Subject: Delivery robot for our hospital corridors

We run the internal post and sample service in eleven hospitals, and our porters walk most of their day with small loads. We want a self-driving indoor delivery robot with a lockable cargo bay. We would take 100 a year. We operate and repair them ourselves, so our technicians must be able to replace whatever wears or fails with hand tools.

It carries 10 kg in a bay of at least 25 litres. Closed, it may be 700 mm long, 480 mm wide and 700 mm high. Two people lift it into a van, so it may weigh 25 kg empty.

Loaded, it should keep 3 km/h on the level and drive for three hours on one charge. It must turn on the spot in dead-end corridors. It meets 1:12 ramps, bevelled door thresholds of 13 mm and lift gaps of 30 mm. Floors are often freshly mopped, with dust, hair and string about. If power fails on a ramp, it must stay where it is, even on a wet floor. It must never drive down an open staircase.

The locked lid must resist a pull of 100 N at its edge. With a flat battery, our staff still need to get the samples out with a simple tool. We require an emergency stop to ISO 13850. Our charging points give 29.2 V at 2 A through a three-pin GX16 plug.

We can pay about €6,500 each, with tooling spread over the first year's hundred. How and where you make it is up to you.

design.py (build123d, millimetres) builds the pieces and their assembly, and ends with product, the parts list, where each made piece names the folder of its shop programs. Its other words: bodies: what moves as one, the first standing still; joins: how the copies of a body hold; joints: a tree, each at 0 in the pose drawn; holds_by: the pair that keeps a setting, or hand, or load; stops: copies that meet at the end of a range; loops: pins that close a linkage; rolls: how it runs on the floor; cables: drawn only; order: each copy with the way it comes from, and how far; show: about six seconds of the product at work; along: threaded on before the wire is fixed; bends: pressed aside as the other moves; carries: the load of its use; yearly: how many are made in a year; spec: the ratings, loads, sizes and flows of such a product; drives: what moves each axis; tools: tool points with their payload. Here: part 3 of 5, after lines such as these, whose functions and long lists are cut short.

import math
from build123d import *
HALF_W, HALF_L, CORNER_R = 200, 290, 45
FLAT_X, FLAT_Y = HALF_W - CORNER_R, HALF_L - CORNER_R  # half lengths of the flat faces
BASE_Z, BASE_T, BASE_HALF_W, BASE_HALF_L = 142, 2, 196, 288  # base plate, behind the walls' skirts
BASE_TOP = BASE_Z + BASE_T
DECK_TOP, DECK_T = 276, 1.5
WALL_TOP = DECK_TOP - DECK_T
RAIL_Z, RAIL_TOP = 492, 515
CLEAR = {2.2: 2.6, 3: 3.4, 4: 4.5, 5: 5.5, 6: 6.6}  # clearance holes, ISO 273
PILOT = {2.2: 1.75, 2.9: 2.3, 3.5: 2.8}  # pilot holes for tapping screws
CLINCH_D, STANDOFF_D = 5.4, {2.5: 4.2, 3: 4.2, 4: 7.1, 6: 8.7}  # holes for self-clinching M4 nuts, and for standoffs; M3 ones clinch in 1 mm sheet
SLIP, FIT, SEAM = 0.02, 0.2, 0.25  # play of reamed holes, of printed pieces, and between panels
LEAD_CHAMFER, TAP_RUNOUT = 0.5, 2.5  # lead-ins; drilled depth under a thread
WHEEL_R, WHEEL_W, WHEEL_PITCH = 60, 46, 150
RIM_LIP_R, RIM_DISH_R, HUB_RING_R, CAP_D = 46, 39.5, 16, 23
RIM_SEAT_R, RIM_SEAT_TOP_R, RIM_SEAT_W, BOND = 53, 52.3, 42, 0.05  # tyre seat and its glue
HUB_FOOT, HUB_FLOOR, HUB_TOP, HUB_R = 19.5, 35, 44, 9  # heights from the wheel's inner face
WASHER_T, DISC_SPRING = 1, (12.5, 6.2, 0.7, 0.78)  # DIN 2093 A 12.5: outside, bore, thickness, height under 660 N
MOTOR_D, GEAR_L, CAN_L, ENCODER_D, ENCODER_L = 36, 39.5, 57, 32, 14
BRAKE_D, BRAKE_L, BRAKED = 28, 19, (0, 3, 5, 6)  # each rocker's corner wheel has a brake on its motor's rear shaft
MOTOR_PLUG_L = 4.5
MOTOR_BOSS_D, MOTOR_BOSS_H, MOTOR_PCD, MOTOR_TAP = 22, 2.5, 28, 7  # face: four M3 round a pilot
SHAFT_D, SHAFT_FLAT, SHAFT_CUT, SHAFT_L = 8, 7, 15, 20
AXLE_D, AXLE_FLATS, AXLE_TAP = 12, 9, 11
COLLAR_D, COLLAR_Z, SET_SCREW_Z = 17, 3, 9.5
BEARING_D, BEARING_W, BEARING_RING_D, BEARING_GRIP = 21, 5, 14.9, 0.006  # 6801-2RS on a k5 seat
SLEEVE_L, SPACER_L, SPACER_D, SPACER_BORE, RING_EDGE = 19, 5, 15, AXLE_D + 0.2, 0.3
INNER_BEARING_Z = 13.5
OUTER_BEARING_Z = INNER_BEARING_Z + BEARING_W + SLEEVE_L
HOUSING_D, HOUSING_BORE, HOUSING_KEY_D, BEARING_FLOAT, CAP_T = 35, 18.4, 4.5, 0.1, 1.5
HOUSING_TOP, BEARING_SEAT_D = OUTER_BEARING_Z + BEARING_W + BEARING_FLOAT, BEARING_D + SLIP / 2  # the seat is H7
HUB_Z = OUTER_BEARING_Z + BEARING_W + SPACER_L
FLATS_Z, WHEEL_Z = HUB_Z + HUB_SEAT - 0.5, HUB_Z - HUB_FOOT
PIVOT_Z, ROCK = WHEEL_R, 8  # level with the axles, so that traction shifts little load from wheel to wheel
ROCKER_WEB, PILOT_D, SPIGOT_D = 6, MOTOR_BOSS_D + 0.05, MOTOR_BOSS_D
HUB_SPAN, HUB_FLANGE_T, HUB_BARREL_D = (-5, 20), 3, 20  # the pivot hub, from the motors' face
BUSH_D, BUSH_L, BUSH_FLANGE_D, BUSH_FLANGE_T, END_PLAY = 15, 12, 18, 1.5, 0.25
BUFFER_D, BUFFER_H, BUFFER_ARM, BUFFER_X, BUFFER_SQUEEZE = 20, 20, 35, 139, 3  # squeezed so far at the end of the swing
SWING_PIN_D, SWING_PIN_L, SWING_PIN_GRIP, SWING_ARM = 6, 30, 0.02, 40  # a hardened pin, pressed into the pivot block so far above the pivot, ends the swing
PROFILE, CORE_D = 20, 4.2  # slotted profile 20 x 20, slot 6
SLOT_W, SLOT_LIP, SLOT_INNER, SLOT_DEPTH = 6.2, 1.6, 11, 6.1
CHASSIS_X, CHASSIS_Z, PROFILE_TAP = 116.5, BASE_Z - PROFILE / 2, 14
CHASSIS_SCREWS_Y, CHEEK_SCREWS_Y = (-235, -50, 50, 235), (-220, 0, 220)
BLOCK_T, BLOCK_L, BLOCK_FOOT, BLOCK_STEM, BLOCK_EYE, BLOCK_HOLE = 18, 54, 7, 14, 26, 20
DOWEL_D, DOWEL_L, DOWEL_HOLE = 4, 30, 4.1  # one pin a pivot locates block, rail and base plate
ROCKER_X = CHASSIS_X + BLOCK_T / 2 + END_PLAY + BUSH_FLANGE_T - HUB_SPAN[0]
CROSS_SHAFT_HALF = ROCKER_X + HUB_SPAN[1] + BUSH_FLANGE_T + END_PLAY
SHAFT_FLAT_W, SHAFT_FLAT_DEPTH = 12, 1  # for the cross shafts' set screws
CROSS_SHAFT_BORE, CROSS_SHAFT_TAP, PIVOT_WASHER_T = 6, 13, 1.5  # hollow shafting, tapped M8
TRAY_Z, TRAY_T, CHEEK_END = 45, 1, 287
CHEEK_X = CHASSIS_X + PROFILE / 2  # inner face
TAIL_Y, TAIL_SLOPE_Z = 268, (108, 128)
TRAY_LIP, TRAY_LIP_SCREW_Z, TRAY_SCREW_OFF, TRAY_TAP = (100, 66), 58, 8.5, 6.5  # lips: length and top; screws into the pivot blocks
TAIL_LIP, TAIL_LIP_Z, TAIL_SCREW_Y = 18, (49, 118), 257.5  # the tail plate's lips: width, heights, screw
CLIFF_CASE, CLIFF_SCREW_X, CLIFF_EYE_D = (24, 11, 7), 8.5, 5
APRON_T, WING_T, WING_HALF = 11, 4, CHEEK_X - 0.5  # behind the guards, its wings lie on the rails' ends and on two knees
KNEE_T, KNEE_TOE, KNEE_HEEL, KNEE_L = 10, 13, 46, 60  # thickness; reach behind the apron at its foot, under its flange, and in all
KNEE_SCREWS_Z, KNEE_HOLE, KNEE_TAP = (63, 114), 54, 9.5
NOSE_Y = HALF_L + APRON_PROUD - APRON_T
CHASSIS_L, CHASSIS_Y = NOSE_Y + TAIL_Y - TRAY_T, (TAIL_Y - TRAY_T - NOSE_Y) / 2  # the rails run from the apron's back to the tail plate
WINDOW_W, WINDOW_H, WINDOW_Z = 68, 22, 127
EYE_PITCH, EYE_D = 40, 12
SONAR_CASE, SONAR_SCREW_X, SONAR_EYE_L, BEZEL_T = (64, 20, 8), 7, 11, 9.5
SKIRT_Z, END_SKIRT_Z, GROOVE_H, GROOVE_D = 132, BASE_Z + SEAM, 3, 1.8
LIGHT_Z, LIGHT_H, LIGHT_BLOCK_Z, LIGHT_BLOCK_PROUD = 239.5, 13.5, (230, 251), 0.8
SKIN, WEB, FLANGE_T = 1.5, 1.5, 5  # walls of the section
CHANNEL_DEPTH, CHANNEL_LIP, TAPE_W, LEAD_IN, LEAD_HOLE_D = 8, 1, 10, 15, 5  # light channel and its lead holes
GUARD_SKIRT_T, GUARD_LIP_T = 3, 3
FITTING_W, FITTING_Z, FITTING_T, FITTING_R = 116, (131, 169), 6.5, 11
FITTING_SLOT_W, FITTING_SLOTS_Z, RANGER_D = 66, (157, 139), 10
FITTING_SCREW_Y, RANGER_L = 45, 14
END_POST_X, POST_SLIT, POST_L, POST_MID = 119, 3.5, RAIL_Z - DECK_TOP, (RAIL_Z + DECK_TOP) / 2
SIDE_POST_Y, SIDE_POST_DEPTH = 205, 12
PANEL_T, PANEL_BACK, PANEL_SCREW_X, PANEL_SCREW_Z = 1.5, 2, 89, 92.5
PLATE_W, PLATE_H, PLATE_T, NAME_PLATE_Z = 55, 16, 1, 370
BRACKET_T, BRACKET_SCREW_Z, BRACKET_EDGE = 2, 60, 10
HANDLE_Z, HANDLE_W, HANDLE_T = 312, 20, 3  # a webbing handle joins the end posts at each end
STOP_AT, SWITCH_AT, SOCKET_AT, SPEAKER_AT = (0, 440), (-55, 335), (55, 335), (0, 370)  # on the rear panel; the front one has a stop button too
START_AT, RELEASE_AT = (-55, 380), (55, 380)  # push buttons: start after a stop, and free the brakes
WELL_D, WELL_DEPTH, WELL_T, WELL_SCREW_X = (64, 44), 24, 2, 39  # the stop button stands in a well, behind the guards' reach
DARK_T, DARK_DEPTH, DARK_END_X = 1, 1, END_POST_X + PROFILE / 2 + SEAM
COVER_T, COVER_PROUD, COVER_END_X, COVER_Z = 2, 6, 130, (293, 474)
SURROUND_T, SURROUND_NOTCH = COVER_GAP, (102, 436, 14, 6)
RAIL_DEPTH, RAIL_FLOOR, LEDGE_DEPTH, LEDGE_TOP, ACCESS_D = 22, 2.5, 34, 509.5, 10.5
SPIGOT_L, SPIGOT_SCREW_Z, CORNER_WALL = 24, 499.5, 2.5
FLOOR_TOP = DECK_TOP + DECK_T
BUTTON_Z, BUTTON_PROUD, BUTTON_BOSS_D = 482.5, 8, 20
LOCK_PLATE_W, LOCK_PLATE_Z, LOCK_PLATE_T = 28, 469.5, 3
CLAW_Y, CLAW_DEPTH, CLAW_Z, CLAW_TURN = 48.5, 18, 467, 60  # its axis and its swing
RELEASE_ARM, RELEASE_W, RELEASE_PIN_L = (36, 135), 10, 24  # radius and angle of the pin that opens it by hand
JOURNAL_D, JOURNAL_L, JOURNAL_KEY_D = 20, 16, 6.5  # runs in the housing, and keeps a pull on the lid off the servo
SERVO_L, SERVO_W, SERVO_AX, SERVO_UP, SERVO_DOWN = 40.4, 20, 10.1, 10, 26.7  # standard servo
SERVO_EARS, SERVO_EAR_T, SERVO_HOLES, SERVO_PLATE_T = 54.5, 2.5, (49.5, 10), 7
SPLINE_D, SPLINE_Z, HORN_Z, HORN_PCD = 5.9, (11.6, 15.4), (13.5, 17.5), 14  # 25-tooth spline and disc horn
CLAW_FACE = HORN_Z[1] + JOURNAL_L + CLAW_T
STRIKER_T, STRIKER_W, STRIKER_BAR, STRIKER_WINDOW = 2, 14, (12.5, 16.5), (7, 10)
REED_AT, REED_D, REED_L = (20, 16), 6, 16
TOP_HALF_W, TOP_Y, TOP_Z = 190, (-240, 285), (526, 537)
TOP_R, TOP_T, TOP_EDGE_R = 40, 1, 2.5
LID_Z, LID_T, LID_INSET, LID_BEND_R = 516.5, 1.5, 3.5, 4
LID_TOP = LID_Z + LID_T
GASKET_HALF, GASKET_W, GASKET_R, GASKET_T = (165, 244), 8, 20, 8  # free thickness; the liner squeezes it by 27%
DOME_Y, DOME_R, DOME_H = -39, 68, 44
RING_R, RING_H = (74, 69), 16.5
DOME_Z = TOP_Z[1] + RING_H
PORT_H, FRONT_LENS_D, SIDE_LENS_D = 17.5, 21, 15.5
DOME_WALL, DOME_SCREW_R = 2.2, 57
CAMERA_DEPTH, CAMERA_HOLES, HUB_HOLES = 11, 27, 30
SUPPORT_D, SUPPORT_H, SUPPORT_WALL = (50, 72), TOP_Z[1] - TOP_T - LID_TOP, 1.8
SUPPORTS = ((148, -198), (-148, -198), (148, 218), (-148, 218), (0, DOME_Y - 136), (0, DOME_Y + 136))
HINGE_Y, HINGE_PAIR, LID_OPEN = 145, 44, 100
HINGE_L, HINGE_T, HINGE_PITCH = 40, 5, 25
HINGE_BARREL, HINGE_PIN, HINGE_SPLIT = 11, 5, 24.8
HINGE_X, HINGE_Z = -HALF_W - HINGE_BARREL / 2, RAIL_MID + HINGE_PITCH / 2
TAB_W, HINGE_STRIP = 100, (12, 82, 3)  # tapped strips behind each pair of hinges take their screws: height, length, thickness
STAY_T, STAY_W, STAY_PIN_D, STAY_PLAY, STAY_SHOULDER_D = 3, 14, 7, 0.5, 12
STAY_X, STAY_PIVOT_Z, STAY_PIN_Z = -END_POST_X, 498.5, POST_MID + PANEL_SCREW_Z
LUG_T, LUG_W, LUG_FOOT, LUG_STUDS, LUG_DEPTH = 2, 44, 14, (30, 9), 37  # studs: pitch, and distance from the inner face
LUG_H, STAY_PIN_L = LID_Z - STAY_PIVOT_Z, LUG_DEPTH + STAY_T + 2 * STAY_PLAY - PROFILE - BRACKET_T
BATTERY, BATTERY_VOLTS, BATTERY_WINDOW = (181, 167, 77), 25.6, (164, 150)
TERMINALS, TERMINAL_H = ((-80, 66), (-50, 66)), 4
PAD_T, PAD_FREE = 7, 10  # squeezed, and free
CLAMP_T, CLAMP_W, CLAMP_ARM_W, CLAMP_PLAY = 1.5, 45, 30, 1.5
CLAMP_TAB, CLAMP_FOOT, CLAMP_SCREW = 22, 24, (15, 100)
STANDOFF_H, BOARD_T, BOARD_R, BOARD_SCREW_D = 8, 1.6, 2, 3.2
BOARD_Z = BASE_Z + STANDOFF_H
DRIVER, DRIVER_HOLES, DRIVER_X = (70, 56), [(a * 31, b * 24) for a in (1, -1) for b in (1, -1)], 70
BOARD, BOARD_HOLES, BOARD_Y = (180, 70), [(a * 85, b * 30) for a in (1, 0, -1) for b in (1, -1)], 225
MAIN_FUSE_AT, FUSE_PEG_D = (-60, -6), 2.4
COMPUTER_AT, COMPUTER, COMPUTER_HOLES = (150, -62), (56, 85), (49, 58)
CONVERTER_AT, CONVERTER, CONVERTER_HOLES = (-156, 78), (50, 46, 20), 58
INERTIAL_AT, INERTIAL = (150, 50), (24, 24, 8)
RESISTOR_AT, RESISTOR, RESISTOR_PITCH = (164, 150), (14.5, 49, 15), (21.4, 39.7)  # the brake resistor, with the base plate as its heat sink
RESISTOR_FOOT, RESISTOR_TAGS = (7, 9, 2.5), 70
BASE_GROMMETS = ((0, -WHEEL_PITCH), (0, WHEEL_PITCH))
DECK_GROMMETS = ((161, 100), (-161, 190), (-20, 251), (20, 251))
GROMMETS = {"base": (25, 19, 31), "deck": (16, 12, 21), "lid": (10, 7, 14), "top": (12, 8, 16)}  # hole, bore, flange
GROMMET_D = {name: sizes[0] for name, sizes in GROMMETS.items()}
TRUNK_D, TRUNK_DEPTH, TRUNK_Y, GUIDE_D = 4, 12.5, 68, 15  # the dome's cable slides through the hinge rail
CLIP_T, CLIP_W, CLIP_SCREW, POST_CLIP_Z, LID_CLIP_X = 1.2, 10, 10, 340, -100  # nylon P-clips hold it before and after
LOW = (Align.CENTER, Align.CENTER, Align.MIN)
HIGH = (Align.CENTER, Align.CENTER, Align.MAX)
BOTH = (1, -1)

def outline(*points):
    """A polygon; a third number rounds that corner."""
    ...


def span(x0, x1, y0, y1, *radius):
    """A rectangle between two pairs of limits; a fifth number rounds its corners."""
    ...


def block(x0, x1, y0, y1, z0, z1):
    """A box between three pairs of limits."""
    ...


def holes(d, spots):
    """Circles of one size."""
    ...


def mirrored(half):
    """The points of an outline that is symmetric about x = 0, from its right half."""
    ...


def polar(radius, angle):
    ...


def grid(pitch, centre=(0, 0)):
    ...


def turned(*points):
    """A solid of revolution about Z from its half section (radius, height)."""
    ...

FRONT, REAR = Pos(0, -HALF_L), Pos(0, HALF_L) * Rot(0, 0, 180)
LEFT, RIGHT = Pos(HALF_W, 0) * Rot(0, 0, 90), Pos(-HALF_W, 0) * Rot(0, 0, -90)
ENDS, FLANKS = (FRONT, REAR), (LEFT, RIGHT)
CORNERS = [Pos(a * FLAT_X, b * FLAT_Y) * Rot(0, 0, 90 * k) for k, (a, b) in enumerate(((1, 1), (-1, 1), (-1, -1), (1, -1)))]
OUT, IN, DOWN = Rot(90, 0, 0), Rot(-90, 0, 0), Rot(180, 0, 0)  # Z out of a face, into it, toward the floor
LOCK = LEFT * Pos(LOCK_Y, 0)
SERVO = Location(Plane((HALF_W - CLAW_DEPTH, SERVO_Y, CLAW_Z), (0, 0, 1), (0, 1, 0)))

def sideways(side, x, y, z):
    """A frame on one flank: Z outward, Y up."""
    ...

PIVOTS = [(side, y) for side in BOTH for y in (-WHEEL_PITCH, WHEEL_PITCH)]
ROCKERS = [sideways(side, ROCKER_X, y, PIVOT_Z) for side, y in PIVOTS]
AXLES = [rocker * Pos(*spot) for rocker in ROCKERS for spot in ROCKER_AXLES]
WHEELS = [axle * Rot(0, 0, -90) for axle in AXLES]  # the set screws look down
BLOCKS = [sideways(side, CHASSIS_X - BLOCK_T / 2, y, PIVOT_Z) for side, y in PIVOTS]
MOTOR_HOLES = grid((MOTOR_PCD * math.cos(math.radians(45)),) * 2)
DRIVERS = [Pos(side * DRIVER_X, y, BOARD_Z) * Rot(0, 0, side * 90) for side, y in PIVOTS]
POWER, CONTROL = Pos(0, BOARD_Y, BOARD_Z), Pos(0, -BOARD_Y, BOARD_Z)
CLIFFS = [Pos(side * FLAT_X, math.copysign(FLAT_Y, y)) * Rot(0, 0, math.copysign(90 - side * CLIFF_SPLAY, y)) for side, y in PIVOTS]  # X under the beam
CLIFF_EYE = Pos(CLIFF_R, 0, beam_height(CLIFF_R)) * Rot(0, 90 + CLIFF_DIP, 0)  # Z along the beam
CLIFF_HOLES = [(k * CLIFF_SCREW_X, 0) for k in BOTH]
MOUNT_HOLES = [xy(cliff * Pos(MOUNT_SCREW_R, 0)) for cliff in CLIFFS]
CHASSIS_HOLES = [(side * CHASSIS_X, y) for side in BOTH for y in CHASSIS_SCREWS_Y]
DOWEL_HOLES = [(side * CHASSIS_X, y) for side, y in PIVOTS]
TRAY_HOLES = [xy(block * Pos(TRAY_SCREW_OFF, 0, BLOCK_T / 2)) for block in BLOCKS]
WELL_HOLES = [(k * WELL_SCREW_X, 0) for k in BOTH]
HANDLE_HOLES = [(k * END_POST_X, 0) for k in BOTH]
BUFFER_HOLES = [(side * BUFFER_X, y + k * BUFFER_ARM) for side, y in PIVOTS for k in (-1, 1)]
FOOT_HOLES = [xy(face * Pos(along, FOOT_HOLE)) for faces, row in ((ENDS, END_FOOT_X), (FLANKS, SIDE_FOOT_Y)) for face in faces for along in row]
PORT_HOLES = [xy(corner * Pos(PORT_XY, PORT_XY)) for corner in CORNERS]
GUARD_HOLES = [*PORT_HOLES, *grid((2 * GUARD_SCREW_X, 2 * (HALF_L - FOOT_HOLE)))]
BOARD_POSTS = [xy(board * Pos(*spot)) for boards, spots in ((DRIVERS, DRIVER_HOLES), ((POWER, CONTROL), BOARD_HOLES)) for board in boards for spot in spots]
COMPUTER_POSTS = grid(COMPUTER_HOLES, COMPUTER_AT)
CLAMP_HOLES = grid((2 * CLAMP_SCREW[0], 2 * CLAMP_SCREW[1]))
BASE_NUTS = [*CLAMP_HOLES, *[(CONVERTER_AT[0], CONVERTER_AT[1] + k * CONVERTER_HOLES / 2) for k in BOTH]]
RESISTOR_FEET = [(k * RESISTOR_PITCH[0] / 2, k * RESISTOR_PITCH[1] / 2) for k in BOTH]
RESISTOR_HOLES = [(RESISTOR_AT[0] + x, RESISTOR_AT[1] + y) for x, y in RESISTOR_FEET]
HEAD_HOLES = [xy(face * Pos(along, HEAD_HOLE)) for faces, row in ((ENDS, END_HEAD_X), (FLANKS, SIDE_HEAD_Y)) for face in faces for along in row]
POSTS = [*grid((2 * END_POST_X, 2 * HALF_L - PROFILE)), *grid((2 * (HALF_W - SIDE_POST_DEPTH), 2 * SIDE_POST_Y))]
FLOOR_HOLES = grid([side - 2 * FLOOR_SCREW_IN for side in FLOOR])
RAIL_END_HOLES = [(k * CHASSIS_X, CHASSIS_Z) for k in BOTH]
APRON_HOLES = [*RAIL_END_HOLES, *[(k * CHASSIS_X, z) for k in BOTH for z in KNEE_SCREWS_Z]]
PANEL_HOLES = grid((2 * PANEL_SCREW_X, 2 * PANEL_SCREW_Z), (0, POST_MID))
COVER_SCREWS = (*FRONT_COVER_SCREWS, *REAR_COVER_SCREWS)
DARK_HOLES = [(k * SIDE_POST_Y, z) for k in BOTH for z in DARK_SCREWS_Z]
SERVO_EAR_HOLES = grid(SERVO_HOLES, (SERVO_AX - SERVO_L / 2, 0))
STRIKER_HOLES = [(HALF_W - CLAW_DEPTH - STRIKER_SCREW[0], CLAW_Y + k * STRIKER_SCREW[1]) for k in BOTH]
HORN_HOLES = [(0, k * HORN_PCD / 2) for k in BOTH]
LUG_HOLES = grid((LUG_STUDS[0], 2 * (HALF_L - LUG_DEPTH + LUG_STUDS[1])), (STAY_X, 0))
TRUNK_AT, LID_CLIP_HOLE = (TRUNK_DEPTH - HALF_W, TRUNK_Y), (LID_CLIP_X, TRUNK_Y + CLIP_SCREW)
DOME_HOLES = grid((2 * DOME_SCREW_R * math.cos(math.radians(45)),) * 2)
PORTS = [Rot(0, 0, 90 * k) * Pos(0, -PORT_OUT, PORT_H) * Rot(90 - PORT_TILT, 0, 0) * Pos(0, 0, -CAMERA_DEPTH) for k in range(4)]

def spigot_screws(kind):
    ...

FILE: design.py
def top_form(inset, depth):
    """The top plate's outside (inset 0) or its inside, as a solid that hangs from Z = 0."""
    with BuildPart() as form:
        with BuildSketch(Plane.XY.offset(-inset)):
            with Locations((0, sum(TOP_Y) / 2)):
                RectangleRounded(2 * (TOP_HALF_W - inset), TOP_Y[1] - TOP_Y[0] - 2 * inset, TOP_R - inset)
        extrude(amount=-depth)
        fillet(form.faces().sort_by(Axis.Z)[-1].edges(), TOP_EDGE_R + TOP_T - inset)
    return form.part


TOP_HOLES = ((4, SUPPORTS), (4, [(x, y + DOME_Y) for x, y in DOME_HOLES]), (GROMMET_D["top"], [(0, DOME_Y)]))


def make_top_plate():
    with BuildPart() as plate:
        add(top_form(0, TOP_Z[1] - TOP_Z[0]))
        add(top_form(TOP_T, TOP_Z[1] - TOP_Z[0]), mode=Mode.SUBTRACT)
        for d, spots in TOP_HOLES:
            extrude(holes(d, spots), amount=-TOP_T, mode=Mode.SUBTRACT)
    return plate.part


def make_support():
    (foot, head), boss = (d / 2 for d in SUPPORT_D), CLEAR[4]
    with BuildPart() as support:  # a cup with a boss for the stud
        add(turned((CLEAR[4] / 2, 0), (foot, 0), (head, SUPPORT_H), (head - 2, SUPPORT_H), (foot - 1, SUPPORT_WALL, 1),
                   (boss + 0.3, SUPPORT_WALL, 0.6), (boss, SUPPORT_H), (CLEAR[4] / 2 + 0.2, SUPPORT_H)))
    return support.part


def make_dome_ring():
    with BuildPart() as part:
        add(turned((RING_R[0], 0), (RING_R[1], RING_H), (DOME_R - DOME_WALL - 1, RING_H), (DOME_R - DOME_WALL - 1, RING_H - 2.5), (RING_R[1] - 2, RING_H - 2.5), (RING_R[0] - 2.6, 0)))
        with BuildSketch(Plane.XY.offset(RING_H)):  # spider that carries the camera hub
            Circle(HUB_HOLES / 2 + 8)
            for angle in (45, -45):
                Rectangle(2 * DOME_R - 3, 10, rotation=angle)
            Circle(7, mode=Mode.SUBTRACT)
            add(holes(PILOT[2.2], [(k * HUB_HOLES / 2, 0) for k in BOTH]), mode=Mode.SUBTRACT)
        extrude(amount=-5)
        with Locations(*DOME_HOLES):
            Cylinder(5, RING_H, align=LOW)
            Hole(2)
    return part.part


def dome_form(inset):
    with BuildPart() as form:
        with BuildSketch(Plane.XZ.rotated((0, 0, 20))):  # the seam lies between two ports
            Ellipse(DOME_R - inset, DOME_H - inset)
            add(span(0, DOME_R + 1, 0, DOME_H + 1), mode=Mode.INTERSECT)
        revolve(axis=Axis.Z)
    return form.part


def make_dome():
    lenses = list(zip(PORTS, (FRONT_LENS_D, *[SIDE_LENS_D] * 3)))
    with BuildPart() as room:
        add(dome_form(DOME_WALL))
        for port, d in lenses:  # seats of the cameras
            with BuildSketch(Plane(port)):
                Circle(d / 2 + 2)
                SlotOverall(CAMERA_HOLES + 6, 7)
            extrude(amount=2 * CAMERA_DEPTH, mode=Mode.SUBTRACT)
        with Locations(*DOME_HOLES):
            Cylinder(4.5, DOME_H, align=LOW, mode=Mode.SUBTRACT)
    with BuildPart() as dome:
        add(dome_form(0))
        add(room.part, mode=Mode.SUBTRACT)
        for port, d in lenses:
            with Locations(port):
                Cylinder(d / 2 + FIT, 2 * CAMERA_DEPTH, align=LOW, mode=Mode.SUBTRACT)
                with GridLocations(CAMERA_HOLES, 0, 2, 1):
                    Cylinder(PILOT[2.2] / 2, 5.5, align=LOW, mode=Mode.SUBTRACT)
        with Locations(*DOME_HOLES):
            Cylinder(PILOT[3.5] / 2, 10, align=LOW, mode=Mode.SUBTRACT)
    return dome.part


# ---------------------------------------------------------------- Battery clamp and boards

CLAMP_HALF = [side / 2 + CLAMP_PLAY + CLAMP_T for side in BATTERY[:2]]
CLAMP_H = BATTERY[2] + PAD_T + CLAMP_T


def make_battery_clamp():
    t, (x, y), toe = CLAMP_T, CLAMP_HALF, CLAMP_HALF[1] + CLAMP_FOOT
    with BuildPart() as clamp:
        with BuildSketch(Plane.YZ):
            add(outline(*mirrored([(y - t, CLAMP_H - t, t), (y - t, 0, 2 * t), (toe, 0), (toe, t), (y, t, t), (y, CLAMP_H, 2 * t)])))
        extrude(amount=CLAMP_W / 2, both=True)
        with BuildSketch(Plane.XZ):
            add(outline(*mirrored([(x - t, CLAMP_H - t, t), (x - t, CLAMP_H - CLAMP_TAB), (x, CLAMP_H - CLAMP_TAB), (x, CLAMP_H, 2 * t)])))
        extrude(amount=CLAMP_ARM_W / 2, both=True)
        extrude(holes(CLEAR[4], CLAMP_HOLES), amount=t, mode=Mode.SUBTRACT)
    return clamp.part


def make_battery_pad():
    with BuildPart() as pad:
        with BuildSketch():
            RectangleRounded(CLAMP_W - 4, BATTERY[1] - 20, 3)
        extrude(amount=PAD_FREE)
    return pad.part


def bare_board(size, spots):
    with BuildPart() as board:
        with BuildSketch():
            RectangleRounded(*size, BOARD_R)
            add(holes(BOARD_SCREW_D, spots), mode=Mode.SUBTRACT)
        extrude(amount=BOARD_T)
    return board.part


def make_driver_board():
    return bare_board(DRIVER, DRIVER_HOLES)


def make_power_board():
    with BuildPart() as board:
        add(bare_board(BOARD, BOARD_HOLES))
        with Locations(MAIN_FUSE_AT):
            Hole(FUSE_PEG_D / 2)
    return board.part


def make_control_board():
    return bare_board(BOARD, BOARD_HOLES)


# ---------------------------------------------------------------- Standard parts

CAP_HEADS = {3: (5.5, 3, 2.5), 4: (7, 4, 3), 5: (8.5, 5, 4)}  # diameter, height, key
BUTTON_HEADS = {2.5: (4.7, 1.35, 1.5), 3: (5.7, 1.65, 2), 4: (7.6, 2.2, 2.5), 5: (9.5, 2.75, 3), 6: (10.5, 3.3, 4), 8: (14, 4.4, 5)}
PAN_HEADS = {2.2: (4.2, 1.8, 1.5), 2.9: (5.5, 2.4, 2), 3.5: (6.6, 2.9, 2.5)}


def screw(d, length, head, key, tip=0.12):
    """A shank under a head given by its outline, with a hexagon socket."""
    with BuildPart() as part:
        add(turned((0, -length), (d / 2 - min(tip, 0.4) * d, -length), (d / 2, tip * d - length), *head, (0, head[-1][1])))
        with BuildSketch(Plane.XY.offset(head[-1][1])):
            RegularPolygon(key / 2, 6, major_radius=False)
        extrude(amount=-0.35 * d, mode=Mode.SUBTRACT)
    return part.part


def cap_screw(d, length):
    wide, high, key = CAP_HEADS[d]
    return screw(d, length, [(d / 2, 0), (wide / 2, 0), (wide / 2, 0.9 * high), (0.45 * wide, high)], key)


def button_screw(d, length, flange=0):
    wide, high, key = BUTTON_HEADS[d]
    foot = [(flange / 2, 0), (flange / 2, 0.3 * high), (wide / 2, 0.4 * high)] if flange else [(wide / 2, 0), (wide / 2, 0.15 * high)]
    return screw(d, length, [(d / 2, 0), *foot, (0.38 * wide, 0.72 * high), (0.62 * key, high)], key)


def tapping_screw(d, length):
    wide, high, key = PAN_HEADS[d]
    return screw(d, length, [(d / 2, 0), (wide / 2, 0), (wide / 2, 0.55 * high), (0.33 * wide, high)], key, tip=0.8)


def make_security_screw():
    """M3 x 8, with a pin in its socket."""
    with BuildPart() as part:
        add(button_screw(3, 8, flange=6.9))
        Cylinder(0.4, BUTTON_HEADS[3][1] - 0.1, align=LOW)
    return part.part


def hinge_screw(length):
    """M4, countersunk, with a pin in its socket."""
    with BuildPart() as part:
        add(screw(4, length, [(2, -2.3), (4.3, 0)], 2.5))
        with Locations((0, 0, -0.1)):
            Cylinder(0.4, 1.5, align=HIGH)
    return part.part


def dowel(length, d=DOWEL_D):
    r, c = d / 2, d / 10
    return turned((0, 0), (r - c, 0), (r, c), (r, length - c), (r - c, length), (0, length))

def make_disc_spring():
    outer, bore, t, high = DISC_SPRING
    return turned((outer / 2, 0), (outer / 2, t), (bore / 2, high), (bore / 2, high - t))


def set_screw(d, length):
    return screw(d, length, [(d / 2, 0)], d / 2)


def tube(outer, bore, low, high):
    return turned((bore / 2, low), (outer / 2, low), (outer / 2, high), (bore / 2, high))


def hexagon_nut(flats, d, low, high):
    with BuildPart() as nut:
        with BuildSketch(Plane.XY.offset(low)):
            RegularPolygon(flats / 2, 6, major_radius=False)
            Circle(d / 2, mode=Mode.SUBTRACT)
        extrude(amount=high - low)
    return nut.part


def clinch_nut(d, shank, wide, high):
    return turned((d / 2, -0.9), (shank / 2, -0.9), (shank / 2, 0), (wide / 2, 0), (wide / 2, high), (d / 2, high))


def make_clinch_nut():
    return clinch_nut(4, CLINCH_D, 7.9, 2)


def make_resistor_nut():
    return clinch_nut(3, STANDOFF_D[3], 6.3, 1.5)


def standoff(d, length):
    return tube(STANDOFF_D[d], d, 0, length)


def hammer_nut(d, length=5.8):
    """For slot 6; its shoulders lie on Z = 0, the slot runs along X."""
    with BuildPart() as nut:
        with BuildSketch(Plane.YZ):
            add(outline(*mirrored([(4, -3.1), (5, -2.1), (5, 0), (2.9, 0), (2.9, 1.3)])))
        extrude(amount=length / 2, both=True)
        Hole(d / 2)
    return nut.part


def make_spring_nut():
    """A sprung ball presses on the slot's floor, so that it stays where it is put in an upright slot."""
    with BuildPart() as nut:
        add(hammer_nut(4, 12))
        with Locations((4.2, 0, SLOT_LIP - SLOT_DEPTH + 1.5)):
            Sphere(1.5)
    return nut.part


def grommet(kind, sheet):
    r, bore, flange = (d / 2 for d in GROMMETS[kind])
    return turned((bore, 2, 0.4), (flange, 2, 0.8), (flange, 0), (r, 0), (r, -sheet), (flange, -sheet), (flange, -sheet - 0.5), (r, -sheet - 2), (bore, -sheet - 2, 0.4))


def make_cable_clip():
    """The cable runs along Y, and the screw stands at +X."""
    r = TRUNK_D / 2
    with BuildPart() as clip:
        with BuildSketch(Plane.XZ):
            add(span(0, CLIP_SCREW + CLIP_W / 2, 0, 2 * CLIP_T))
            with Locations((0, r + CLIP_T)):
                Circle(r + CLIP_T)
                Circle(r, mode=Mode.SUBTRACT)
        extrude(amount=CLIP_W / 2, both=True)
        with Locations((CLIP_SCREW, 0)):
            Hole(2.2)
    return clip.part


def make_bearing_inner_ring():
    return tube(BEARING_RING_D, AXLE_D, 0, BEARING_W)


def make_bearing_outer_ring():
    inner = BEARING_RING_D / 2 + 0.05
    return turned((inner, 0.3), (9.2, 0.3), (9.2, 0), (BEARING_D / 2, 0), (BEARING_D / 2, BEARING_W), (9.2, BEARING_W), (9.2, BEARING_W - 0.3), (inner, BEARING_W - 0.3))


def make_pivot_bush():
    """Its flange's back lies on Z = 0."""
    bore, low = AXLE_D / 2 + 0.025, BUSH_FLANGE_T - BUSH_L
    return turned((bore, low), (BUSH_D / 2 - 0.4, low), (BUSH_D / 2, low + 0.4), (BUSH_D / 2, 0), (BUSH_FLANGE_D / 2, 0), (BUSH_FLANGE_D / 2, BUSH_FLANGE_T), (bore, BUSH_FLANGE_T))


def make_buffer():
    return turned((3, 0), (BUFFER_D / 2, 0), (BUFFER_D / 2, BUFFER_H), (0, BUFFER_H), (0, 7), (3, 7))


def make_hub_cap():
    """Two soft ribs press into the rim's bore."""
    r = CAP_D / 2
    ribs = [point for z in (-1.5, -3.5) for point in ((r - 0.3, z), (r + 0.4, z), (r - 0.3, z - 1.5))]
    return turned((0, 0), (r, 0, 0.8), (r, -1), (r - 0.3, -1), *ribs, (r - 1.8, -5), (r - 1.8, -1.5), (0, -1.5))


# ---------------------------------------------------------------- Bought units

def make_gearbox():
    with BuildPart() as box:
        Cylinder(MOTOR_D / 2, GEAR_L, align=HIGH)
        chamfer(box.edges().filter_by(GeomType.CIRCLE), 0.4)
        Cylinder(MOTOR_BOSS_D / 2, MOTOR_BOSS_H, align=LOW)
        with Locations(*MOTOR_HOLES):
            Cylinder(1.5, MOTOR_TAP, align=HIGH, mode=Mode.SUBTRACT)
        Cylinder(SHAFT_D / 2 + 0.1, 2 * MOTOR_TAP, mode=Mode.SUBTRACT)
    return box.part


MOTOR_END = -GEAR_L - CAN_L - ENCODER_L


def make_motor():
    r = ENCODER_D / 2
    with BuildPart() as motor:
        add(turned((0, -GEAR_L), (17.9, -GEAR_L), (17.9, -GEAR_L - CAN_L, 1), (r, -GEAR_L - CAN_L), (r, MOTOR_END, 1), (0, MOTOR_END)))  # can, and the encoder's cap
        with Locations((0, r, MOTOR_END + ENCODER_L / 2)):
            Box(15, 2 * MOTOR_PLUG_L, 5)  # keyed six-way socket
    return motor.part


def make_brake():
    """Springs close it; its coil opens it."""
    r, end = BRAKE_D / 2, MOTOR_END - BRAKE_L
    with BuildPart() as brake:
        add(turned((0, MOTOR_END), (r, MOTOR_END), (r, end, 0.5), (0, end)))
        with Locations((0, r, end + BRAKE_L / 2)):
            Box(7, 2 * MOTOR_PLUG_L, 5)  # keyed two-way socket
    return brake.part


def make_motor_shaft():
    with BuildPart() as shaft:
        add(turned((0, -MOTOR_TAP + 0.1), (SHAFT_D / 2, -MOTOR_TAP + 0.1), (SHAFT_D / 2, SHAFT_L - 0.4), (SHAFT_D / 2 - 0.4, SHAFT_L), (0, SHAFT_L)))
        add(block(SHAFT_FLAT - SHAFT_D / 2, SHAFT_D, -SHAFT_D, SHAFT_D, SHAFT_L - SHAFT_CUT, SHAFT_L), mode=Mode.SUBTRACT)
    return shaft.part


def hinge_leaf(side, low, high, pin):
    """The leaves' backs lie on Z = 0 and the pin runs along Y."""
    inner = HINGE_BARREL / 2 + 0.3
    with BuildPart() as leaf:
        with BuildSketch():
            add(outline((side * inner, -HINGE_L / 2), (side * HINGE_L / 2, -HINGE_L / 2, 3), (side * HINGE_L / 2, HINGE_L / 2, 3), (side * inner, HINGE_L / 2)))
            add(span(0, side * inner, low, high))
        extrude(amount=HINGE_T)
        with Locations(Pos(0, (low + high) / 2, HINGE_BARREL / 2) * OUT):
            Cylinder(HINGE_BARREL / 2, high - low)
        with Locations(Pos(0, 0, HINGE_BARREL / 2) * OUT):
            Cylinder(HINGE_PIN / 2 + 0.02 * (not pin), HINGE_L - 1, mode=Mode.ADD if pin else Mode.SUBTRACT)
        with Locations(*[(side * HINGE_PITCH / 2, k * HINGE_PITCH / 2, HINGE_T) for k in BOTH]):
            CounterSinkHole(2.15, 4.3, counter_sink_angle=90)
    return leaf.part


def make_hinge_fixed_leaf():
    return hinge_leaf(-1, -HINGE_L / 2, HINGE_SPLIT - HINGE_L / 2, True)


def make_hinge_moving_leaf():
    return hinge_leaf(1, HINGE_SPLIT - HINGE_L / 2 + 0.2, HINGE_L / 2, False)


def make_servo_case():
    with BuildPart() as case:
        with Locations((SERVO_AX - SERVO_L / 2, 0, -SERVO_DOWN)):
            Box(SERVO_L, SERVO_W, SERVO_UP + SERVO_DOWN, align=LOW)
        fillet(case.edges().filter_by(Axis.Z), 1)
        with BuildSketch():
            with Locations((SERVO_AX - SERVO_L / 2, 0)):
                RectangleRounded(SERVO_EARS, SERVO_W, 1.6)
            add(holes(4.4, SERVO_EAR_HOLES), mode=Mode.SUBTRACT)
        extrude(amount=SERVO_EAR_T)
        Cylinder(6.5, SPLINE_Z[0], align=LOW)
        with Locations((0, 0, SPLINE_Z[0])):
            Hole(SPLINE_D / 2 + 0.05, 2)
    return case.part


def make_servo_output():
    low, top = SPLINE_Z[0] - 1.95, SPLINE_Z[1]
    return turned((0, low), (SPLINE_D / 2, low), (SPLINE_D / 2, top), (1.5, top), (1.5, top - 4.8), (0, top - 4.8))


def make_servo_horn():
    low = SPLINE_Z[0] + 0.5
    with BuildPart() as horn:
        add(turned((SPLINE_D / 2, low), (4.5, low), (4.5, HORN_Z[0]), (JOURNAL_D / 2, HORN_Z[0]), (JOURNAL_D / 2, HORN_Z[1]), (1.6, HORN_Z[1]), (1.6, SPLINE_Z[1]), (SPLINE_D / 2, SPLINE_Z[1])))
        with Locations(*[(x, y, HORN_Z[1]) for x, y in HORN_HOLES]):
            Hole(1.5)  # M3
    return horn.part


def with_tags(body, spots, z, size):
    """A switch's body with its solder tags, which stand down from z."""
    with BuildPart() as part:
        add(body)
        with Locations(*[(x, y, z) for x, y in spots]):
            Box(*size, align=HIGH)
    return part.part


def make_push_button():
    body = turned((0, 2.3), (6, 2.3, 0.25), (6, 1.5), (6.2, 1.5), (6.2, 2), (8.2, 2), (9, 1.2), (9, 0), (8, 0), (8, -15), (7, -15), (7, -26), (0, -26))
    return with_tags(body, [(-4, 0), (0, 0), (4, 0)], -26, (0.5, 2.8, 7))


def make_stop_body():
    body = turned((0, 13), (5, 13), (5, 5), (10, 5, 1), (10, 0), (8, 0), (8, -9.5), (7, -9.5), (7, -28), (0, -28))
    return with_tags(body, [(-4, -3), (4, -3), (-4, 3), (4, 3)], -27, (2.8, 0.5, 7))


def make_stop_head():
    return turned((0, 13), (11, 13), (15, 17, 1), (15, 27, 6), (0, 27))


def make_main_switch():
    with BuildPart() as switch:
        add(with_tags(turned((0, 2.2), (13, 2.2, 1), (13, 0), (11.35, 0), (11.35, -17), (0, -17)), [(0, -3.5), (0, 3.5)], -17, (6.3, 0.8, 8)))
        with Locations(Pos(0, 0, 1.5) * Rot(10, 0, 0)):
            Cylinder(9, 4.5)  # rocker
        with BuildSketch(Plane.XZ):
            for k in BOTH:  # sprung wings that catch behind the panel
                add(outline((k * 10, -PANEL_T), (k * 12.1, -PANEL_T), (k * 11, -12), (k * 10, -12)))
        extrude(amount=2.5, both=True)
    return switch.part


def make_charge_socket():
    """GX16; its flange bears on the panel's back at Z = 0."""
    body = turned((0, 1), (6.6, 1), (6.6, 11.5), (8, 11.5), (8, 0), (9.5, 0), (9.5, -2.5), (8, -2.5), (8, -7.5), (0, -7.5))
    return with_tags(body, [(-3.3, 1.9), (3.3, 1.9), (0, -3.8)], -7.5, (2, 2, 4.5))


def make_speaker():
    return turned((0, -1.5), (8, -2.5), (17.4, -0.7), (17.4, 0), (20, 0), (20, -1.5), (16.3, -3), (8.5, -3.2), (8.5, -5.5), (0, -5.5))


def make_sonar():
    with BuildPart() as sonar:
        Box(*SONAR_CASE, align=HIGH)
        fillet(sonar.edges().filter_by(Axis.Z), 2)
        with GridLocations(EYE_PITCH, 0, 2, 1):
            top = SONAR_EYE_L
            add(turned((0, 0), (EYE_D / 2, 0), (EYE_D / 2, top, 0.5), (EYE_D / 4, top), (EYE_D / 4, top - 2), (0, top - 2)))  # transducers
        with GridLocations(2 * SONAR_SCREW_X, 0, 2, 1):
            Hole(CLEAR[3] / 2)
    return sonar.part


def make_side_ranger():
    top = SKIN + FITTING_T - 0.5
    return turned((0, top - 1), (2.5, top - 1), (2.5, top), (RANGER_D / 2, top, 0.6), (RANGER_D / 2, 0), (6, 0), (6, -RANGER_L), (0, -RANGER_L))


def make_drop_sensor():
    with BuildPart() as sensor:
        Box(*CLIFF_CASE, align=HIGH)
        fillet(sensor.edges().filter_by(Axis.Z), 2)
        Cylinder(CLIFF_EYE_D / 2, 1, align=LOW)
        with Locations(*CLIFF_HOLES):
            Hole(1.2)
    return sensor.part


def led_tape(half):
    """Lies on the floor of a wall's light channel."""
    length = 2 * (half - LEAD_IN + 6)
    with BuildPart() as tape:
        add(block(-length / 2, length / 2, CHANNEL_DEPTH - 0.5, CHANNEL_DEPTH, LIGHT_Z - TAPE_W / 2, LIGHT_Z + TAPE_W / 2))
        with Locations((0, CHANNEL_DEPTH - 1, LIGHT_Z)):
            with GridLocations(100 / 6, 0, int(length * 0.06), 1):
                Box(5, 1.6, 5)
    return tape.part


def camera(lens):
    with BuildPart() as part:
        Box(CAMERA_HOLES + 5, 20, 1.6, align=HIGH)
        fillet(part.edges().filter_by(Axis.Z), 6)
        top = CAMERA_DEPTH - 0.2
        add(turned((0, 0), (lens / 2, 0), (lens / 2, top, 0.5), (0.36 * lens, top), (0.3 * lens, top - 1.5), (0.12 * lens, top - 0.5), (0, top - 0.4)))
        with GridLocations(CAMERA_HOLES, 0, 2, 1):
            Hole(1.2)
    return part.part


def make_camera_hub():
    with BuildPart() as hub:
        Box(HUB_HOLES + 6, 28, BOARD_T, align=LOW)
        Box(20, 20, 6, align=LOW)  # shielded hub and radio, with a chip aerial
        with GridLocations(HUB_HOLES, 0, 2, 1):
            Hole(1.2)
    return hub.part


def make_battery():
    with BuildPart() as battery:
        Box(*BATTERY, align=LOW)
        fillet(battery.edges().filter_by(Axis.Z), 5)
        with Locations(*[(x, y, BATTERY[2]) for x, y in TERMINALS]):
            Cylinder(7, TERMINAL_H, align=LOW)
    return battery.part


def make_computer():
    with BuildPart() as computer:
        with BuildSketch():
            RectangleRounded(*COMPUTER, 3)
            add(holes(2.7, grid(COMPUTER_HOLES)), mode=Mode.SUBTRACT)
        extrude(amount=BOARD_T)
        Box(36, 40, 5, align=LOW)
        with GridLocations(5, 0, 8, 1):
            Box(1, 40, 14, align=LOW)  # heat sink
        with Locations((0, COMPUTER[1] / 2 - 8)):
            with GridLocations(14, 0, 3, 1):
                Box(13, 16, 16, align=LOW)  # USB and network sockets
        with Locations((0, 8 - COMPUTER[1] / 2)):
            Box(38, 5, 10, align=LOW)  # pin header
    return computer.part


def make_converter():
    with BuildPart() as converter:
        Box(*CONVERTER, align=LOW)
        with Locations((0, 0, CONVERTER[2])):
            with GridLocations(6, 0, 8, 1):
                Box(2, CONVERTER[1], 3, align=LOW)  # fins
        with BuildSketch():
            RectangleRounded(16, CONVERTER_HOLES + 10, 4)
            add(holes(CLEAR[4], [(0, k * CONVERTER_HOLES / 2) for k in BOTH]), mode=Mode.SUBTRACT)
        extrude(amount=2)
    return converter.part


def make_brake_resistor():
    with BuildPart() as resistor:
        Box(*RESISTOR, align=LOW)
        fillet(resistor.edges().filter_by(Axis.Y).group_by(Axis.Z)[-1], 4)
        with Locations(*RESISTOR_FEET):
            Box(*RESISTOR_FOOT, align=LOW)
            Hole(BOARD_SCREW_D / 2)
        with Locations(Pos(0, 0, RESISTOR[2] / 2) * OUT):
            Cylinder(1.25, RESISTOR_TAGS)  # solder tags
    return resistor.part


def make_inertial_unit():
    with BuildPart() as unit:
        Box(*INERTIAL, align=LOW)
        fillet(unit.edges().filter_by(Axis.Z), 2)
    return unit.part


# ---------------------------------------------------------------- Where each copy stands

def at_height(spots, z, turn=Location()):
    return [Pos(x, y, z) * turn for x, y in spots]


def on_flanks(x, spots):
    """Frames on both flanks for spots given as y, z."""
    return [sideways(side, x, y, z) for side in BOTH for y, z in spots]


def slot_nuts(screws, grip, turn=0):
    """The hammer nuts for screws that clamp a part so thick; turn sets them along the slot."""
    return [place * Pos(0, 0, -grip - SLOT_LIP) * Rot(0, 0, turn) for place in screws]


def moved(places, z, spots=((0, 0),)):
    return [place * Pos(x, y, z) for place in places for x, y in spots]


HERE = [Location()]
BLOCK_SCREWS = [Pos(side * CHASSIS_X, y + k * BLOCK_HOLE, BASE_Z - PROFILE - BLOCK_FOOT) * DOWN for side, y in PIVOTS for k in (-1, 1)]
KNEE_SCREWS = [Pos(side * CHASSIS_X, KNEE_HOLE - NOSE_Y, BASE_Z - PROFILE - BLOCK_FOOT) * DOWN for side in BOTH]
CHASSIS_SCREWS = at_height(CHASSIS_HOLES, BASE_TOP)
CHEEK_SCREWS = on_flanks(CHEEK_X + TRAY_T, [(y, CHASSIS_Z) for y in CHEEK_SCREWS_Y])
DARK_SCREWS = on_flanks(HALF_W - DARK_DEPTH, DARK_HOLES)
BRACKETS = [face * Pos(k * END_POST_X, PROFILE + BRACKET_T, POST_MID) * OUT * Rot(0, 0, 90 - 90 * k) for face in ENDS for k in BOTH]
BRACKET_SCREWS = [place * DOWN for place in moved(BRACKETS, 0, [(0, k * BRACKET_SCREW_Z) for k in BOTH])]
NOSE, TAIL = Pos(0, -NOSE_Y, 0) * OUT, Pos(0, TAIL_Y) * Rot(0, 0, 180) * OUT
SONAR_SEATS = [NOSE * Pos(0, WINDOW_Z, TRAY_T), TAIL * Pos(0, WINDOW_Z)]
LIP_SCREWS, TAIL_SCREWS = (on_flanks(CHEEK_X + TRAY_T, [(y, TRAY_LIP_SCREW_Z)]) for y in (0, TAIL_SCREW_Y))
CLIFF_EYES = [cliff * CLIFF_EYE for cliff in CLIFFS]
PLAIN = [k for k in range(len(AXLES)) if k not in BRAKED]
FRONT_FACE, REAR_FACE = (face * Pos(0, PANEL_BACK - PANEL_T) * OUT for face in ENDS)
WELLS = [face * Pos(*STOP_AT) for face in (REAR_FACE, FRONT_FACE)]
HANDLES = [face * Pos(0, 0, HANDLE_Z) * OUT for face in ENDS]
FITTINGS = [face * OUT for face in FLANKS]
RAIL_FACES = (("end", FRONT), ("end", REAR), ("hinge", RIGHT), ("long", LEFT), ("short", LEFT))
HINGES = [Location(Plane((-HALF_W, k * HINGE_Y + j * HINGE_PAIR / 2, HINGE_Z), (0, 0, 1), (-1, 0, 0))) for k in BOTH for j in BOTH]
HINGE_SPOTS = {k: [(k * HINGE_PITCH / 2, j * HINGE_PITCH / 2) for j in BOTH] for k in BOTH}
HINGE_STRIPS = [Location(Plane((depth + HINGE_STRIP[2] - HALF_W, k * HINGE_Y, HINGE_Z + up * HINGE_PITCH / 2), (0, 0, 1), (-1, 0, 0)))
                for up, depth in ((-1, GROOVE_D + WEB), (1, LID_T)) for k in BOTH]  # two in the rail, two on the lid
BUTTON = LOCK * Pos(0, -BUTTON_PROUD, BUTTON_Z) * OUT
CLAW = SERVO * Rot(0, 0, -CLAW_TURN)  # stands open
STAY_ENDS = [Location(Plane((STAY_X, k * HALF_L, 0), (-k, 0, 0), (0, k, 0))) for k in (-1, 1)]  # Z outward, Y up
LUGS = moved(STAY_ENDS, -LUG_DEPTH, [(0, STAY_PIVOT_Z)])
STAY_PINS = [place * DOWN for place in moved(STAY_ENDS, -PROFILE - BRACKET_T, [(0, STAY_PIN_Z)])]
CLIPS = [sideways(1, SIDE_POST_DEPTH + PROFILE / 2 - HALF_W, SIDE_POST_Y - CLIP_SCREW, POST_CLIP_Z), Pos(LID_CLIP_X, TRUNK_Y, LID_TOP) * Rot(0, 0, 90)]
CLIP_HEADS = moved(CLIPS, 2 * CLIP_T, [(CLIP_SCREW, 0)])
DOME = Pos(0, DOME_Y, DOME_Z)
CAMERAS = [DOME * port for port in PORTS]

PLACES = {
    "Base plate": [Pos(0, 0, BASE_Z)],
    "Chassis rail": [Pos(side * CHASSIS_X, CHASSIS_Y, CHASSIS_Z) * OUT for side in BOTH],
    "Chassis screw": CHASSIS_SCREWS,
    "Chassis nut": slot_nuts(CHASSIS_SCREWS, BASE_T, 90),
    "Pivot block": BLOCKS,
    "Block dowel": at_height(DOWEL_HOLES, BASE_TOP - DOWEL_L),
    "Swing pin": moved(ROCKERS, ROCKER_WEB + LEAD_CHAMFER - SWING_PIN_L, [(0, SWING_ARM)]),
    "Block screw": BLOCK_SCREWS,
    "Block nut": slot_nuts(BLOCK_SCREWS, BLOCK_FOOT, 90),
    "Cross shaft": [sideways(1, 0, k * WHEEL_PITCH, PIVOT_Z) for k in (-1, 1)],
    "Shaft set screw": [Pos(side * CHASSIS_X, y, PIVOT_Z - AXLE_D / 2 + SHAFT_FLAT_DEPTH - 6) * DOWN for side, y in PIVOTS],
    "Buffer": at_height(BUFFER_HOLES, BASE_Z, DOWN),
    "Buffer screw": at_height(BUFFER_HOLES, BASE_TOP),
    "Cheek": [sideways(1, x, 0, 0) for x in (CHEEK_X, -CHEEK_X - TRAY_T)],
    "Belly tray": HERE,
    "Tray screw": [*at_height(TRAY_HOLES, TRAY_Z, DOWN), *LIP_SCREWS],
    "Tray nut": [place * DOWN for place in moved(LIP_SCREWS, -2 * TRAY_T)],
    "Tail plate": [TAIL],
    "Tail screw": TAIL_SCREWS,
    "Tail nut": [place * DOWN for place in moved(TAIL_SCREWS, -2 * TRAY_T)],
    "Sensor mount": CLIFFS,
    "Mount screw": at_height(MOUNT_HOLES, BASE_Z, DOWN),
    "Drop sensor": CLIFF_EYES,
    "Drop sensor screw": [place * DOWN for place in moved(CLIFF_EYES, -CLIFF_CASE[2], CLIFF_HOLES)],
    "Cheek screw": CHEEK_SCREWS,
    "Cheek nut": slot_nuts(CHEEK_SCREWS, TRAY_T),
    "Flap screw": moved([TAIL], 0, RAIL_END_HOLES),
    "Apron": [NOSE],
    "Apron screw": moved([NOSE], WING_T, APRON_HOLES),
    "Apron knee": [sideways(1, side * CHASSIS_X - KNEE_T / 2, -NOSE_Y, 0) for side in BOTH],
    "Knee screw": KNEE_SCREWS,
    "Knee nut": slot_nuts(KNEE_SCREWS, BLOCK_FOOT, 90),
    "Sensor bezel": SONAR_SEATS,
    "Sonar": moved(SONAR_SEATS, -TRAY_T),
    "Sonar screw": [place * DOWN for place in moved(SONAR_SEATS, -TRAY_T - SONAR_CASE[2], [(k * SONAR_SCREW_X, 0) for k in BOTH])],
    "Rocker": ROCKERS,
    "Pivot hub": ROCKERS,
    "Hub screw": moved(ROCKERS, ROCKER_WEB + HUB_FLANGE_T, MOTOR_HOLES),
    "Pivot bush": [rocker * end for rocker in ROCKERS for end in (Pos(0, 0, HUB_SPAN[0]) * DOWN, Pos(0, 0, HUB_SPAN[1]))],
    "Spacer": moved(AXLES, HUB_Z - SPACER_L),
    "Pivot washer": moved(ROCKERS, CROSS_SHAFT_HALF - ROCKER_X),
    "Pivot screw": moved(ROCKERS, CROSS_SHAFT_HALF - ROCKER_X + PIVOT_WASHER_T),
    "Bearing outer ring": [axle * Pos(0, 0, z) for axle in AXLES for z in (INNER_BEARING_Z, OUTER_BEARING_Z)],
    "Bearing inner ring": [axle * Pos(0, 0, z) for axle in AXLES for z in (INNER_BEARING_Z, OUTER_BEARING_Z)],
    "Bearing housing": WHEELS,
    "Bearing cap": moved(AXLES, HOUSING_TOP),
    "Inner sleeve": moved(AXLES, OUTER_BEARING_Z - SLEEVE_L),
    "Gearbox": [AXLES[k] for k in PLAIN],
    "Motor": [AXLES[k] for k in PLAIN],
    "Motor shaft": [WHEELS[k] for k in PLAIN],
    "Braked gearbox": [AXLES[k] for k in BRAKED],
    "Braked motor": [AXLES[k] for k in BRAKED],
    "Braked motor shaft": [WHEELS[k] for k in BRAKED],
    "Brake": [AXLES[k] for k in BRAKED],
    "Motor screw": moved(AXLES, HOUSING_TOP + CAP_T, MOTOR_HOLES),
    "Stub axle": WHEELS,
    "Axle set screw": [wheel * Pos(SHAFT_FLAT - SHAFT_D / 2 + 5, 0, SET_SCREW_Z) * Rot(0, 90, 0) for wheel in WHEELS],
    "Rim": moved(WHEELS, WHEEL_Z),
    "Tyre": moved(AXLES, WHEEL_Z),
    "Wheel cover": moved(AXLES, WHEEL_Z - 2 * BOND),
    "Wheel washer": moved(AXLES, WHEEL_Z + HUB_FLOOR),
    "Disc spring": moved(AXLES, WHEEL_Z + HUB_FLOOR + WASHER_T),
    "Wheel screw": moved(AXLES, WHEEL_Z + HUB_FLOOR + WASHER_T + DISC_SPRING[3]),
    "Hub cap": moved(AXLES, WHEEL_Z + HUB_TOP + 0.5),
    "End wall": ENDS,
    "Side wall": FLANKS,
    "End diffuser": ENDS,
    "Side diffuser": FLANKS,
    "End LED tape": ENDS,
    "Side LED tape": FLANKS,
    "Foot screw": at_height(FOOT_HOLES, BASE_Z, DOWN),
    "Lower corner": moved(CORNERS, BASE_TOP),
    "Light block": moved(CORNERS, LIGHT_BLOCK_Z[0]),
    "Upper corner": moved(CORNERS, LIGHT_BLOCK_Z[1]),
    "Corner screw": at_height(PORT_HOLES, DECK_TOP),
    "Rear guard left": [CORNERS[0]],
    "Rear guard right": [Pos(-FLAT_X, FLAT_Y)],
    "Front guard right": [CORNERS[2]],
    "Front guard left": [Pos(FLAT_X, -FLAT_Y) * Rot(0, 0, 180)],
    "Guard screw": at_height(GUARD_HOLES, BASE_Z - GUARD_LIP_T, DOWN),
    "Side fitting": FITTINGS,
    "Fitting screw": [place * DOWN for place in moved(FITTINGS, -SKIN, [(k * FITTING_SCREW_Y, FITTING_SLOTS_Z[0]) for k in BOTH])],
    "Side ranger": moved(FITTINGS, -SKIN, [(0, FITTING_SLOTS_Z[0])]),
    "Board standoff": at_height(BOARD_POSTS, BASE_Z),
    "Board screw": at_height(BOARD_POSTS, BOARD_Z + BOARD_T),
    "Driver board": DRIVERS,
    "Power board": [POWER],
    "Control board": [CONTROL],
    "Computer": at_height([COMPUTER_AT], BOARD_Z),
    "Computer standoff": at_height(COMPUTER_POSTS, BASE_Z),
    "Computer screw": at_height(COMPUTER_POSTS, BOARD_Z + BOARD_T),
    "Converter": at_height([CONVERTER_AT], BASE_TOP),
    "Inertial unit": at_height([INERTIAL_AT], BASE_TOP),
    "Brake resistor": at_height([RESISTOR_AT], BASE_TOP),
    "Resistor nut": at_height(RESISTOR_HOLES, BASE_Z, DOWN),
    "Resistor screw": at_height(RESISTOR_HOLES, BASE_TOP + RESISTOR_FOOT[2]),
    "Battery": [Pos(0, 0, BASE_TOP)],
    "Battery pad": [Pos(0, 0, BASE_TOP + BATTERY[2] + PAD_T - PAD_FREE)],
    "Battery clamp": [Pos(0, 0, BASE_TOP)],
    "Base nut": at_height(BASE_NUTS, BASE_Z, DOWN),
    "Base screw": [*at_height(BASE_NUTS[:4], BASE_TOP + CLAMP_T), *at_height(BASE_NUTS[4:], BASE_TOP + 2)],
    "Base grommet": at_height(BASE_GROMMETS, BASE_TOP),
    "Deck": [Pos(0, 0, WALL_TOP)],
    "Deck screw": at_height(HEAD_HOLES, DECK_TOP),
    "Deck grommet": at_height(DECK_GROMMETS, DECK_TOP),
    "Cargo floor": [Pos(0, 0, DECK_TOP)],
    "Floor nut": at_height(FLOOR_HOLES, WALL_TOP, DOWN),
    "Floor screw": at_height(FLOOR_HOLES, FLOOR_TOP),
    "Post": [Pos(x, y, POST_MID) * Rot(0, 0, 180 * (y > 0)) for x, y in POSTS],
    "Post foot screw": at_height(POSTS, WALL_TOP, DOWN),
    "Post head screw": at_height(POSTS, RAIL_Z + RAIL_FLOOR),
    "Dark wall left": HERE,
    "Dark wall right": HERE,
    "Dark wall screw": DARK_SCREWS,
    "Dark wall nut": slot_nuts(DARK_SCREWS, DARK_T, 90),
    "Cover standoff": on_flanks(HALF_W - DARK_DEPTH - DARK_T, COVER_SCREWS),
    "Cover spacer": on_flanks(HALF_W - DARK_DEPTH, COVER_SCREWS),

    "Cover screw": on_flanks(HALF_W + COVER_PROUD, COVER_SCREWS),
    "Front cover left": HERE,
    "Front cover right": HERE,
    "Rear cover left": HERE,
    "Rear cover right": HERE,
    "Surround": [sideways(1, x, 0, 0) for x in (HALF_W - DARK_DEPTH, DARK_DEPTH - HALF_W - SURROUND_T)],
    "Panel bracket": BRACKETS,
    "Panel standoff": moved(BRACKETS, 0, [(PANEL_SCREW_X - END_POST_X, k * PANEL_SCREW_Z) for k in BOTH]),
    "Bracket screw": BRACKET_SCREWS,
    "Bracket nut": slot_nuts(BRACKET_SCREWS, BRACKET_T, 90),
    "Front panel": moved([FRONT_FACE], -PANEL_T),
    "Rear panel": moved([REAR_FACE], -PANEL_T),
    "Panel screw": moved([FRONT_FACE, REAR_FACE], 0, PANEL_HOLES),
    "Name plate": moved([FRONT_FACE], 0, [(0, NAME_PLATE_Z)]),
    "Lift handle": HANDLES,
    "Handle screw": moved(HANDLES, HANDLE_T, HANDLE_HOLES),
    "Handle nut": [place * DOWN for place in moved(HANDLES, -PROFILE - BRACKET_T, HANDLE_HOLES)],
    "Stop well": WELLS,
    "Well screw": moved(WELLS, 0, WELL_HOLES),
    "Stop button": moved(WELLS, -WELL_DEPTH),
    "Stop button head": moved(WELLS, -WELL_DEPTH),
    "Stop button nut": moved(WELLS, -WELL_DEPTH - WELL_T),
    "Panel button": moved([REAR_FACE], 0, [START_AT, RELEASE_AT]),
    "Panel button nut": moved([REAR_FACE], -PANEL_T, [START_AT, RELEASE_AT]),
    "Main switch": moved([REAR_FACE], 0, [SWITCH_AT]),
    "Charge socket": moved([REAR_FACE], -PANEL_T, [SOCKET_AT]),
    "Charge socket nut": moved([REAR_FACE], 0, [SOCKET_AT]),
    "Speaker": moved([REAR_FACE], -PANEL_T, [SPEAKER_AT]),
    "End rail": ENDS,
    "Hinge rail": [RIGHT],
    "Long lock rail": [LEFT],
    "Short lock rail": [LEFT],
    "Top corner": CORNERS,
    "Spigot screw": [face * Pos(x, RAIL_DEPTH, SPIGOT_SCREW_Z) * IN for kind, face in RAIL_FACES for x in spigot_screws(kind)],
    "Liner": HERE,
    "Lock housing": [LOCK],
    "Lid button": [BUTTON],
    "Lid button nut": moved([BUTTON], -BUTTON_PROUD - LOCK_PLATE_T),
    "Reed switch": [LOCK * Pos(*REED_AT, RAIL_TOP - 1 - REED_L)],
    "Servo": [SERVO],
    "Servo output": [SERVO],
    "Servo screw": [place * DOWN for place in moved([SERVO], 0, SERVO_EAR_HOLES)],
    "Servo horn": [CLAW],
    "Horn screw": moved([CLAW], HORN_Z[1]),
    "Claw": [CLAW * Pos(0, 0, CLAW_FACE) * DOWN],
    "Claw screw": moved([CLAW], CLAW_FACE, HORN_HOLES),
    "Release pin": [CLAW * Pos(0, 0, CLAW_FACE) * DOWN * Pos(*polar(*RELEASE_ARM))],
    "Hinge fixed leaf": HINGES,
    "Hinge moving leaf": HINGES,
    "Hinge strip": HINGE_STRIPS,
    "Rail hinge screw": moved(HINGES, HINGE_T, HINGE_SPOTS[-1]),
    "Lid hinge screw": moved(HINGES, HINGE_T, HINGE_SPOTS[1]),
    "Lid panel": [Pos(0, 0, LID_Z)],
    "Lid gasket": [Pos(0, 0, LID_Z - GASKET_T)],
    "Lid stud": [*at_height(LUG_HOLES, LID_TOP, DOWN), *at_height([LID_CLIP_HOLE], LID_Z)],
    "Lid nut": [*at_height(LUG_HOLES, LID_Z - LUG_T, DOWN), CLIP_HEADS[1]],
    "Stay lug": LUGS,
    "Stay pivot": [place * DOWN for place in moved(LUGS, LUG_T)],
    "Lid stay": moved(LUGS, -STAY_PLAY - STAY_T),
    "Stay screw": [place * DOWN for place in moved(LUGS, -STAY_T - 2 * STAY_PLAY)],
    "Stay pin": STAY_PINS,
    "Pin screw": moved(STAY_PINS, STAY_PIN_L),
    "Pin nut": slot_nuts(STAY_PINS, BRACKET_T, 90),
    "Lid magnet": [LOCK * Pos(*REED_AT, LID_Z - 1)],
    "Striker": [Pos(HALF_W - CLAW_DEPTH, CLAW_Y, LID_Z)],
    "Striker nut": at_height(STRIKER_HOLES, LID_TOP),
    "Striker screw": at_height(STRIKER_HOLES, LID_Z - STRIKER_T, DOWN),
    "Support": at_height(SUPPORTS, LID_TOP),
    "Top plate": [Pos(0, 0, TOP_Z[1])],
    "Top stud": at_height(SUPPORTS, TOP_Z[1], DOWN),
    "Top nut": at_height(SUPPORTS, LID_Z, DOWN),
    "Cable guide": at_height([TRUNK_AT], RAIL_Z),
    "Cable clip": CLIPS,
    "Clip screw": CLIP_HEADS[:1],
    "Clip nut": slot_nuts(CLIP_HEADS[:1], 2 * CLIP_T, 90),
    "Lid grommet": at_height([TRUNK_AT], LID_TOP),
    "Top grommet": [Pos(0, DOME_Y, TOP_Z[1])],
    "Dome ring": [Pos(0, DOME_Y, TOP_Z[1])],
    "Dome": [DOME],
    "Dome screw": [Pos(x, y + DOME_Y, TOP_Z[1] - TOP_T) * DOWN for x, y in DOME_HOLES],
    "Front camera": CAMERAS[:1],
    "Side camera": CAMERAS[1:],
    "Camera hub": [DOME],
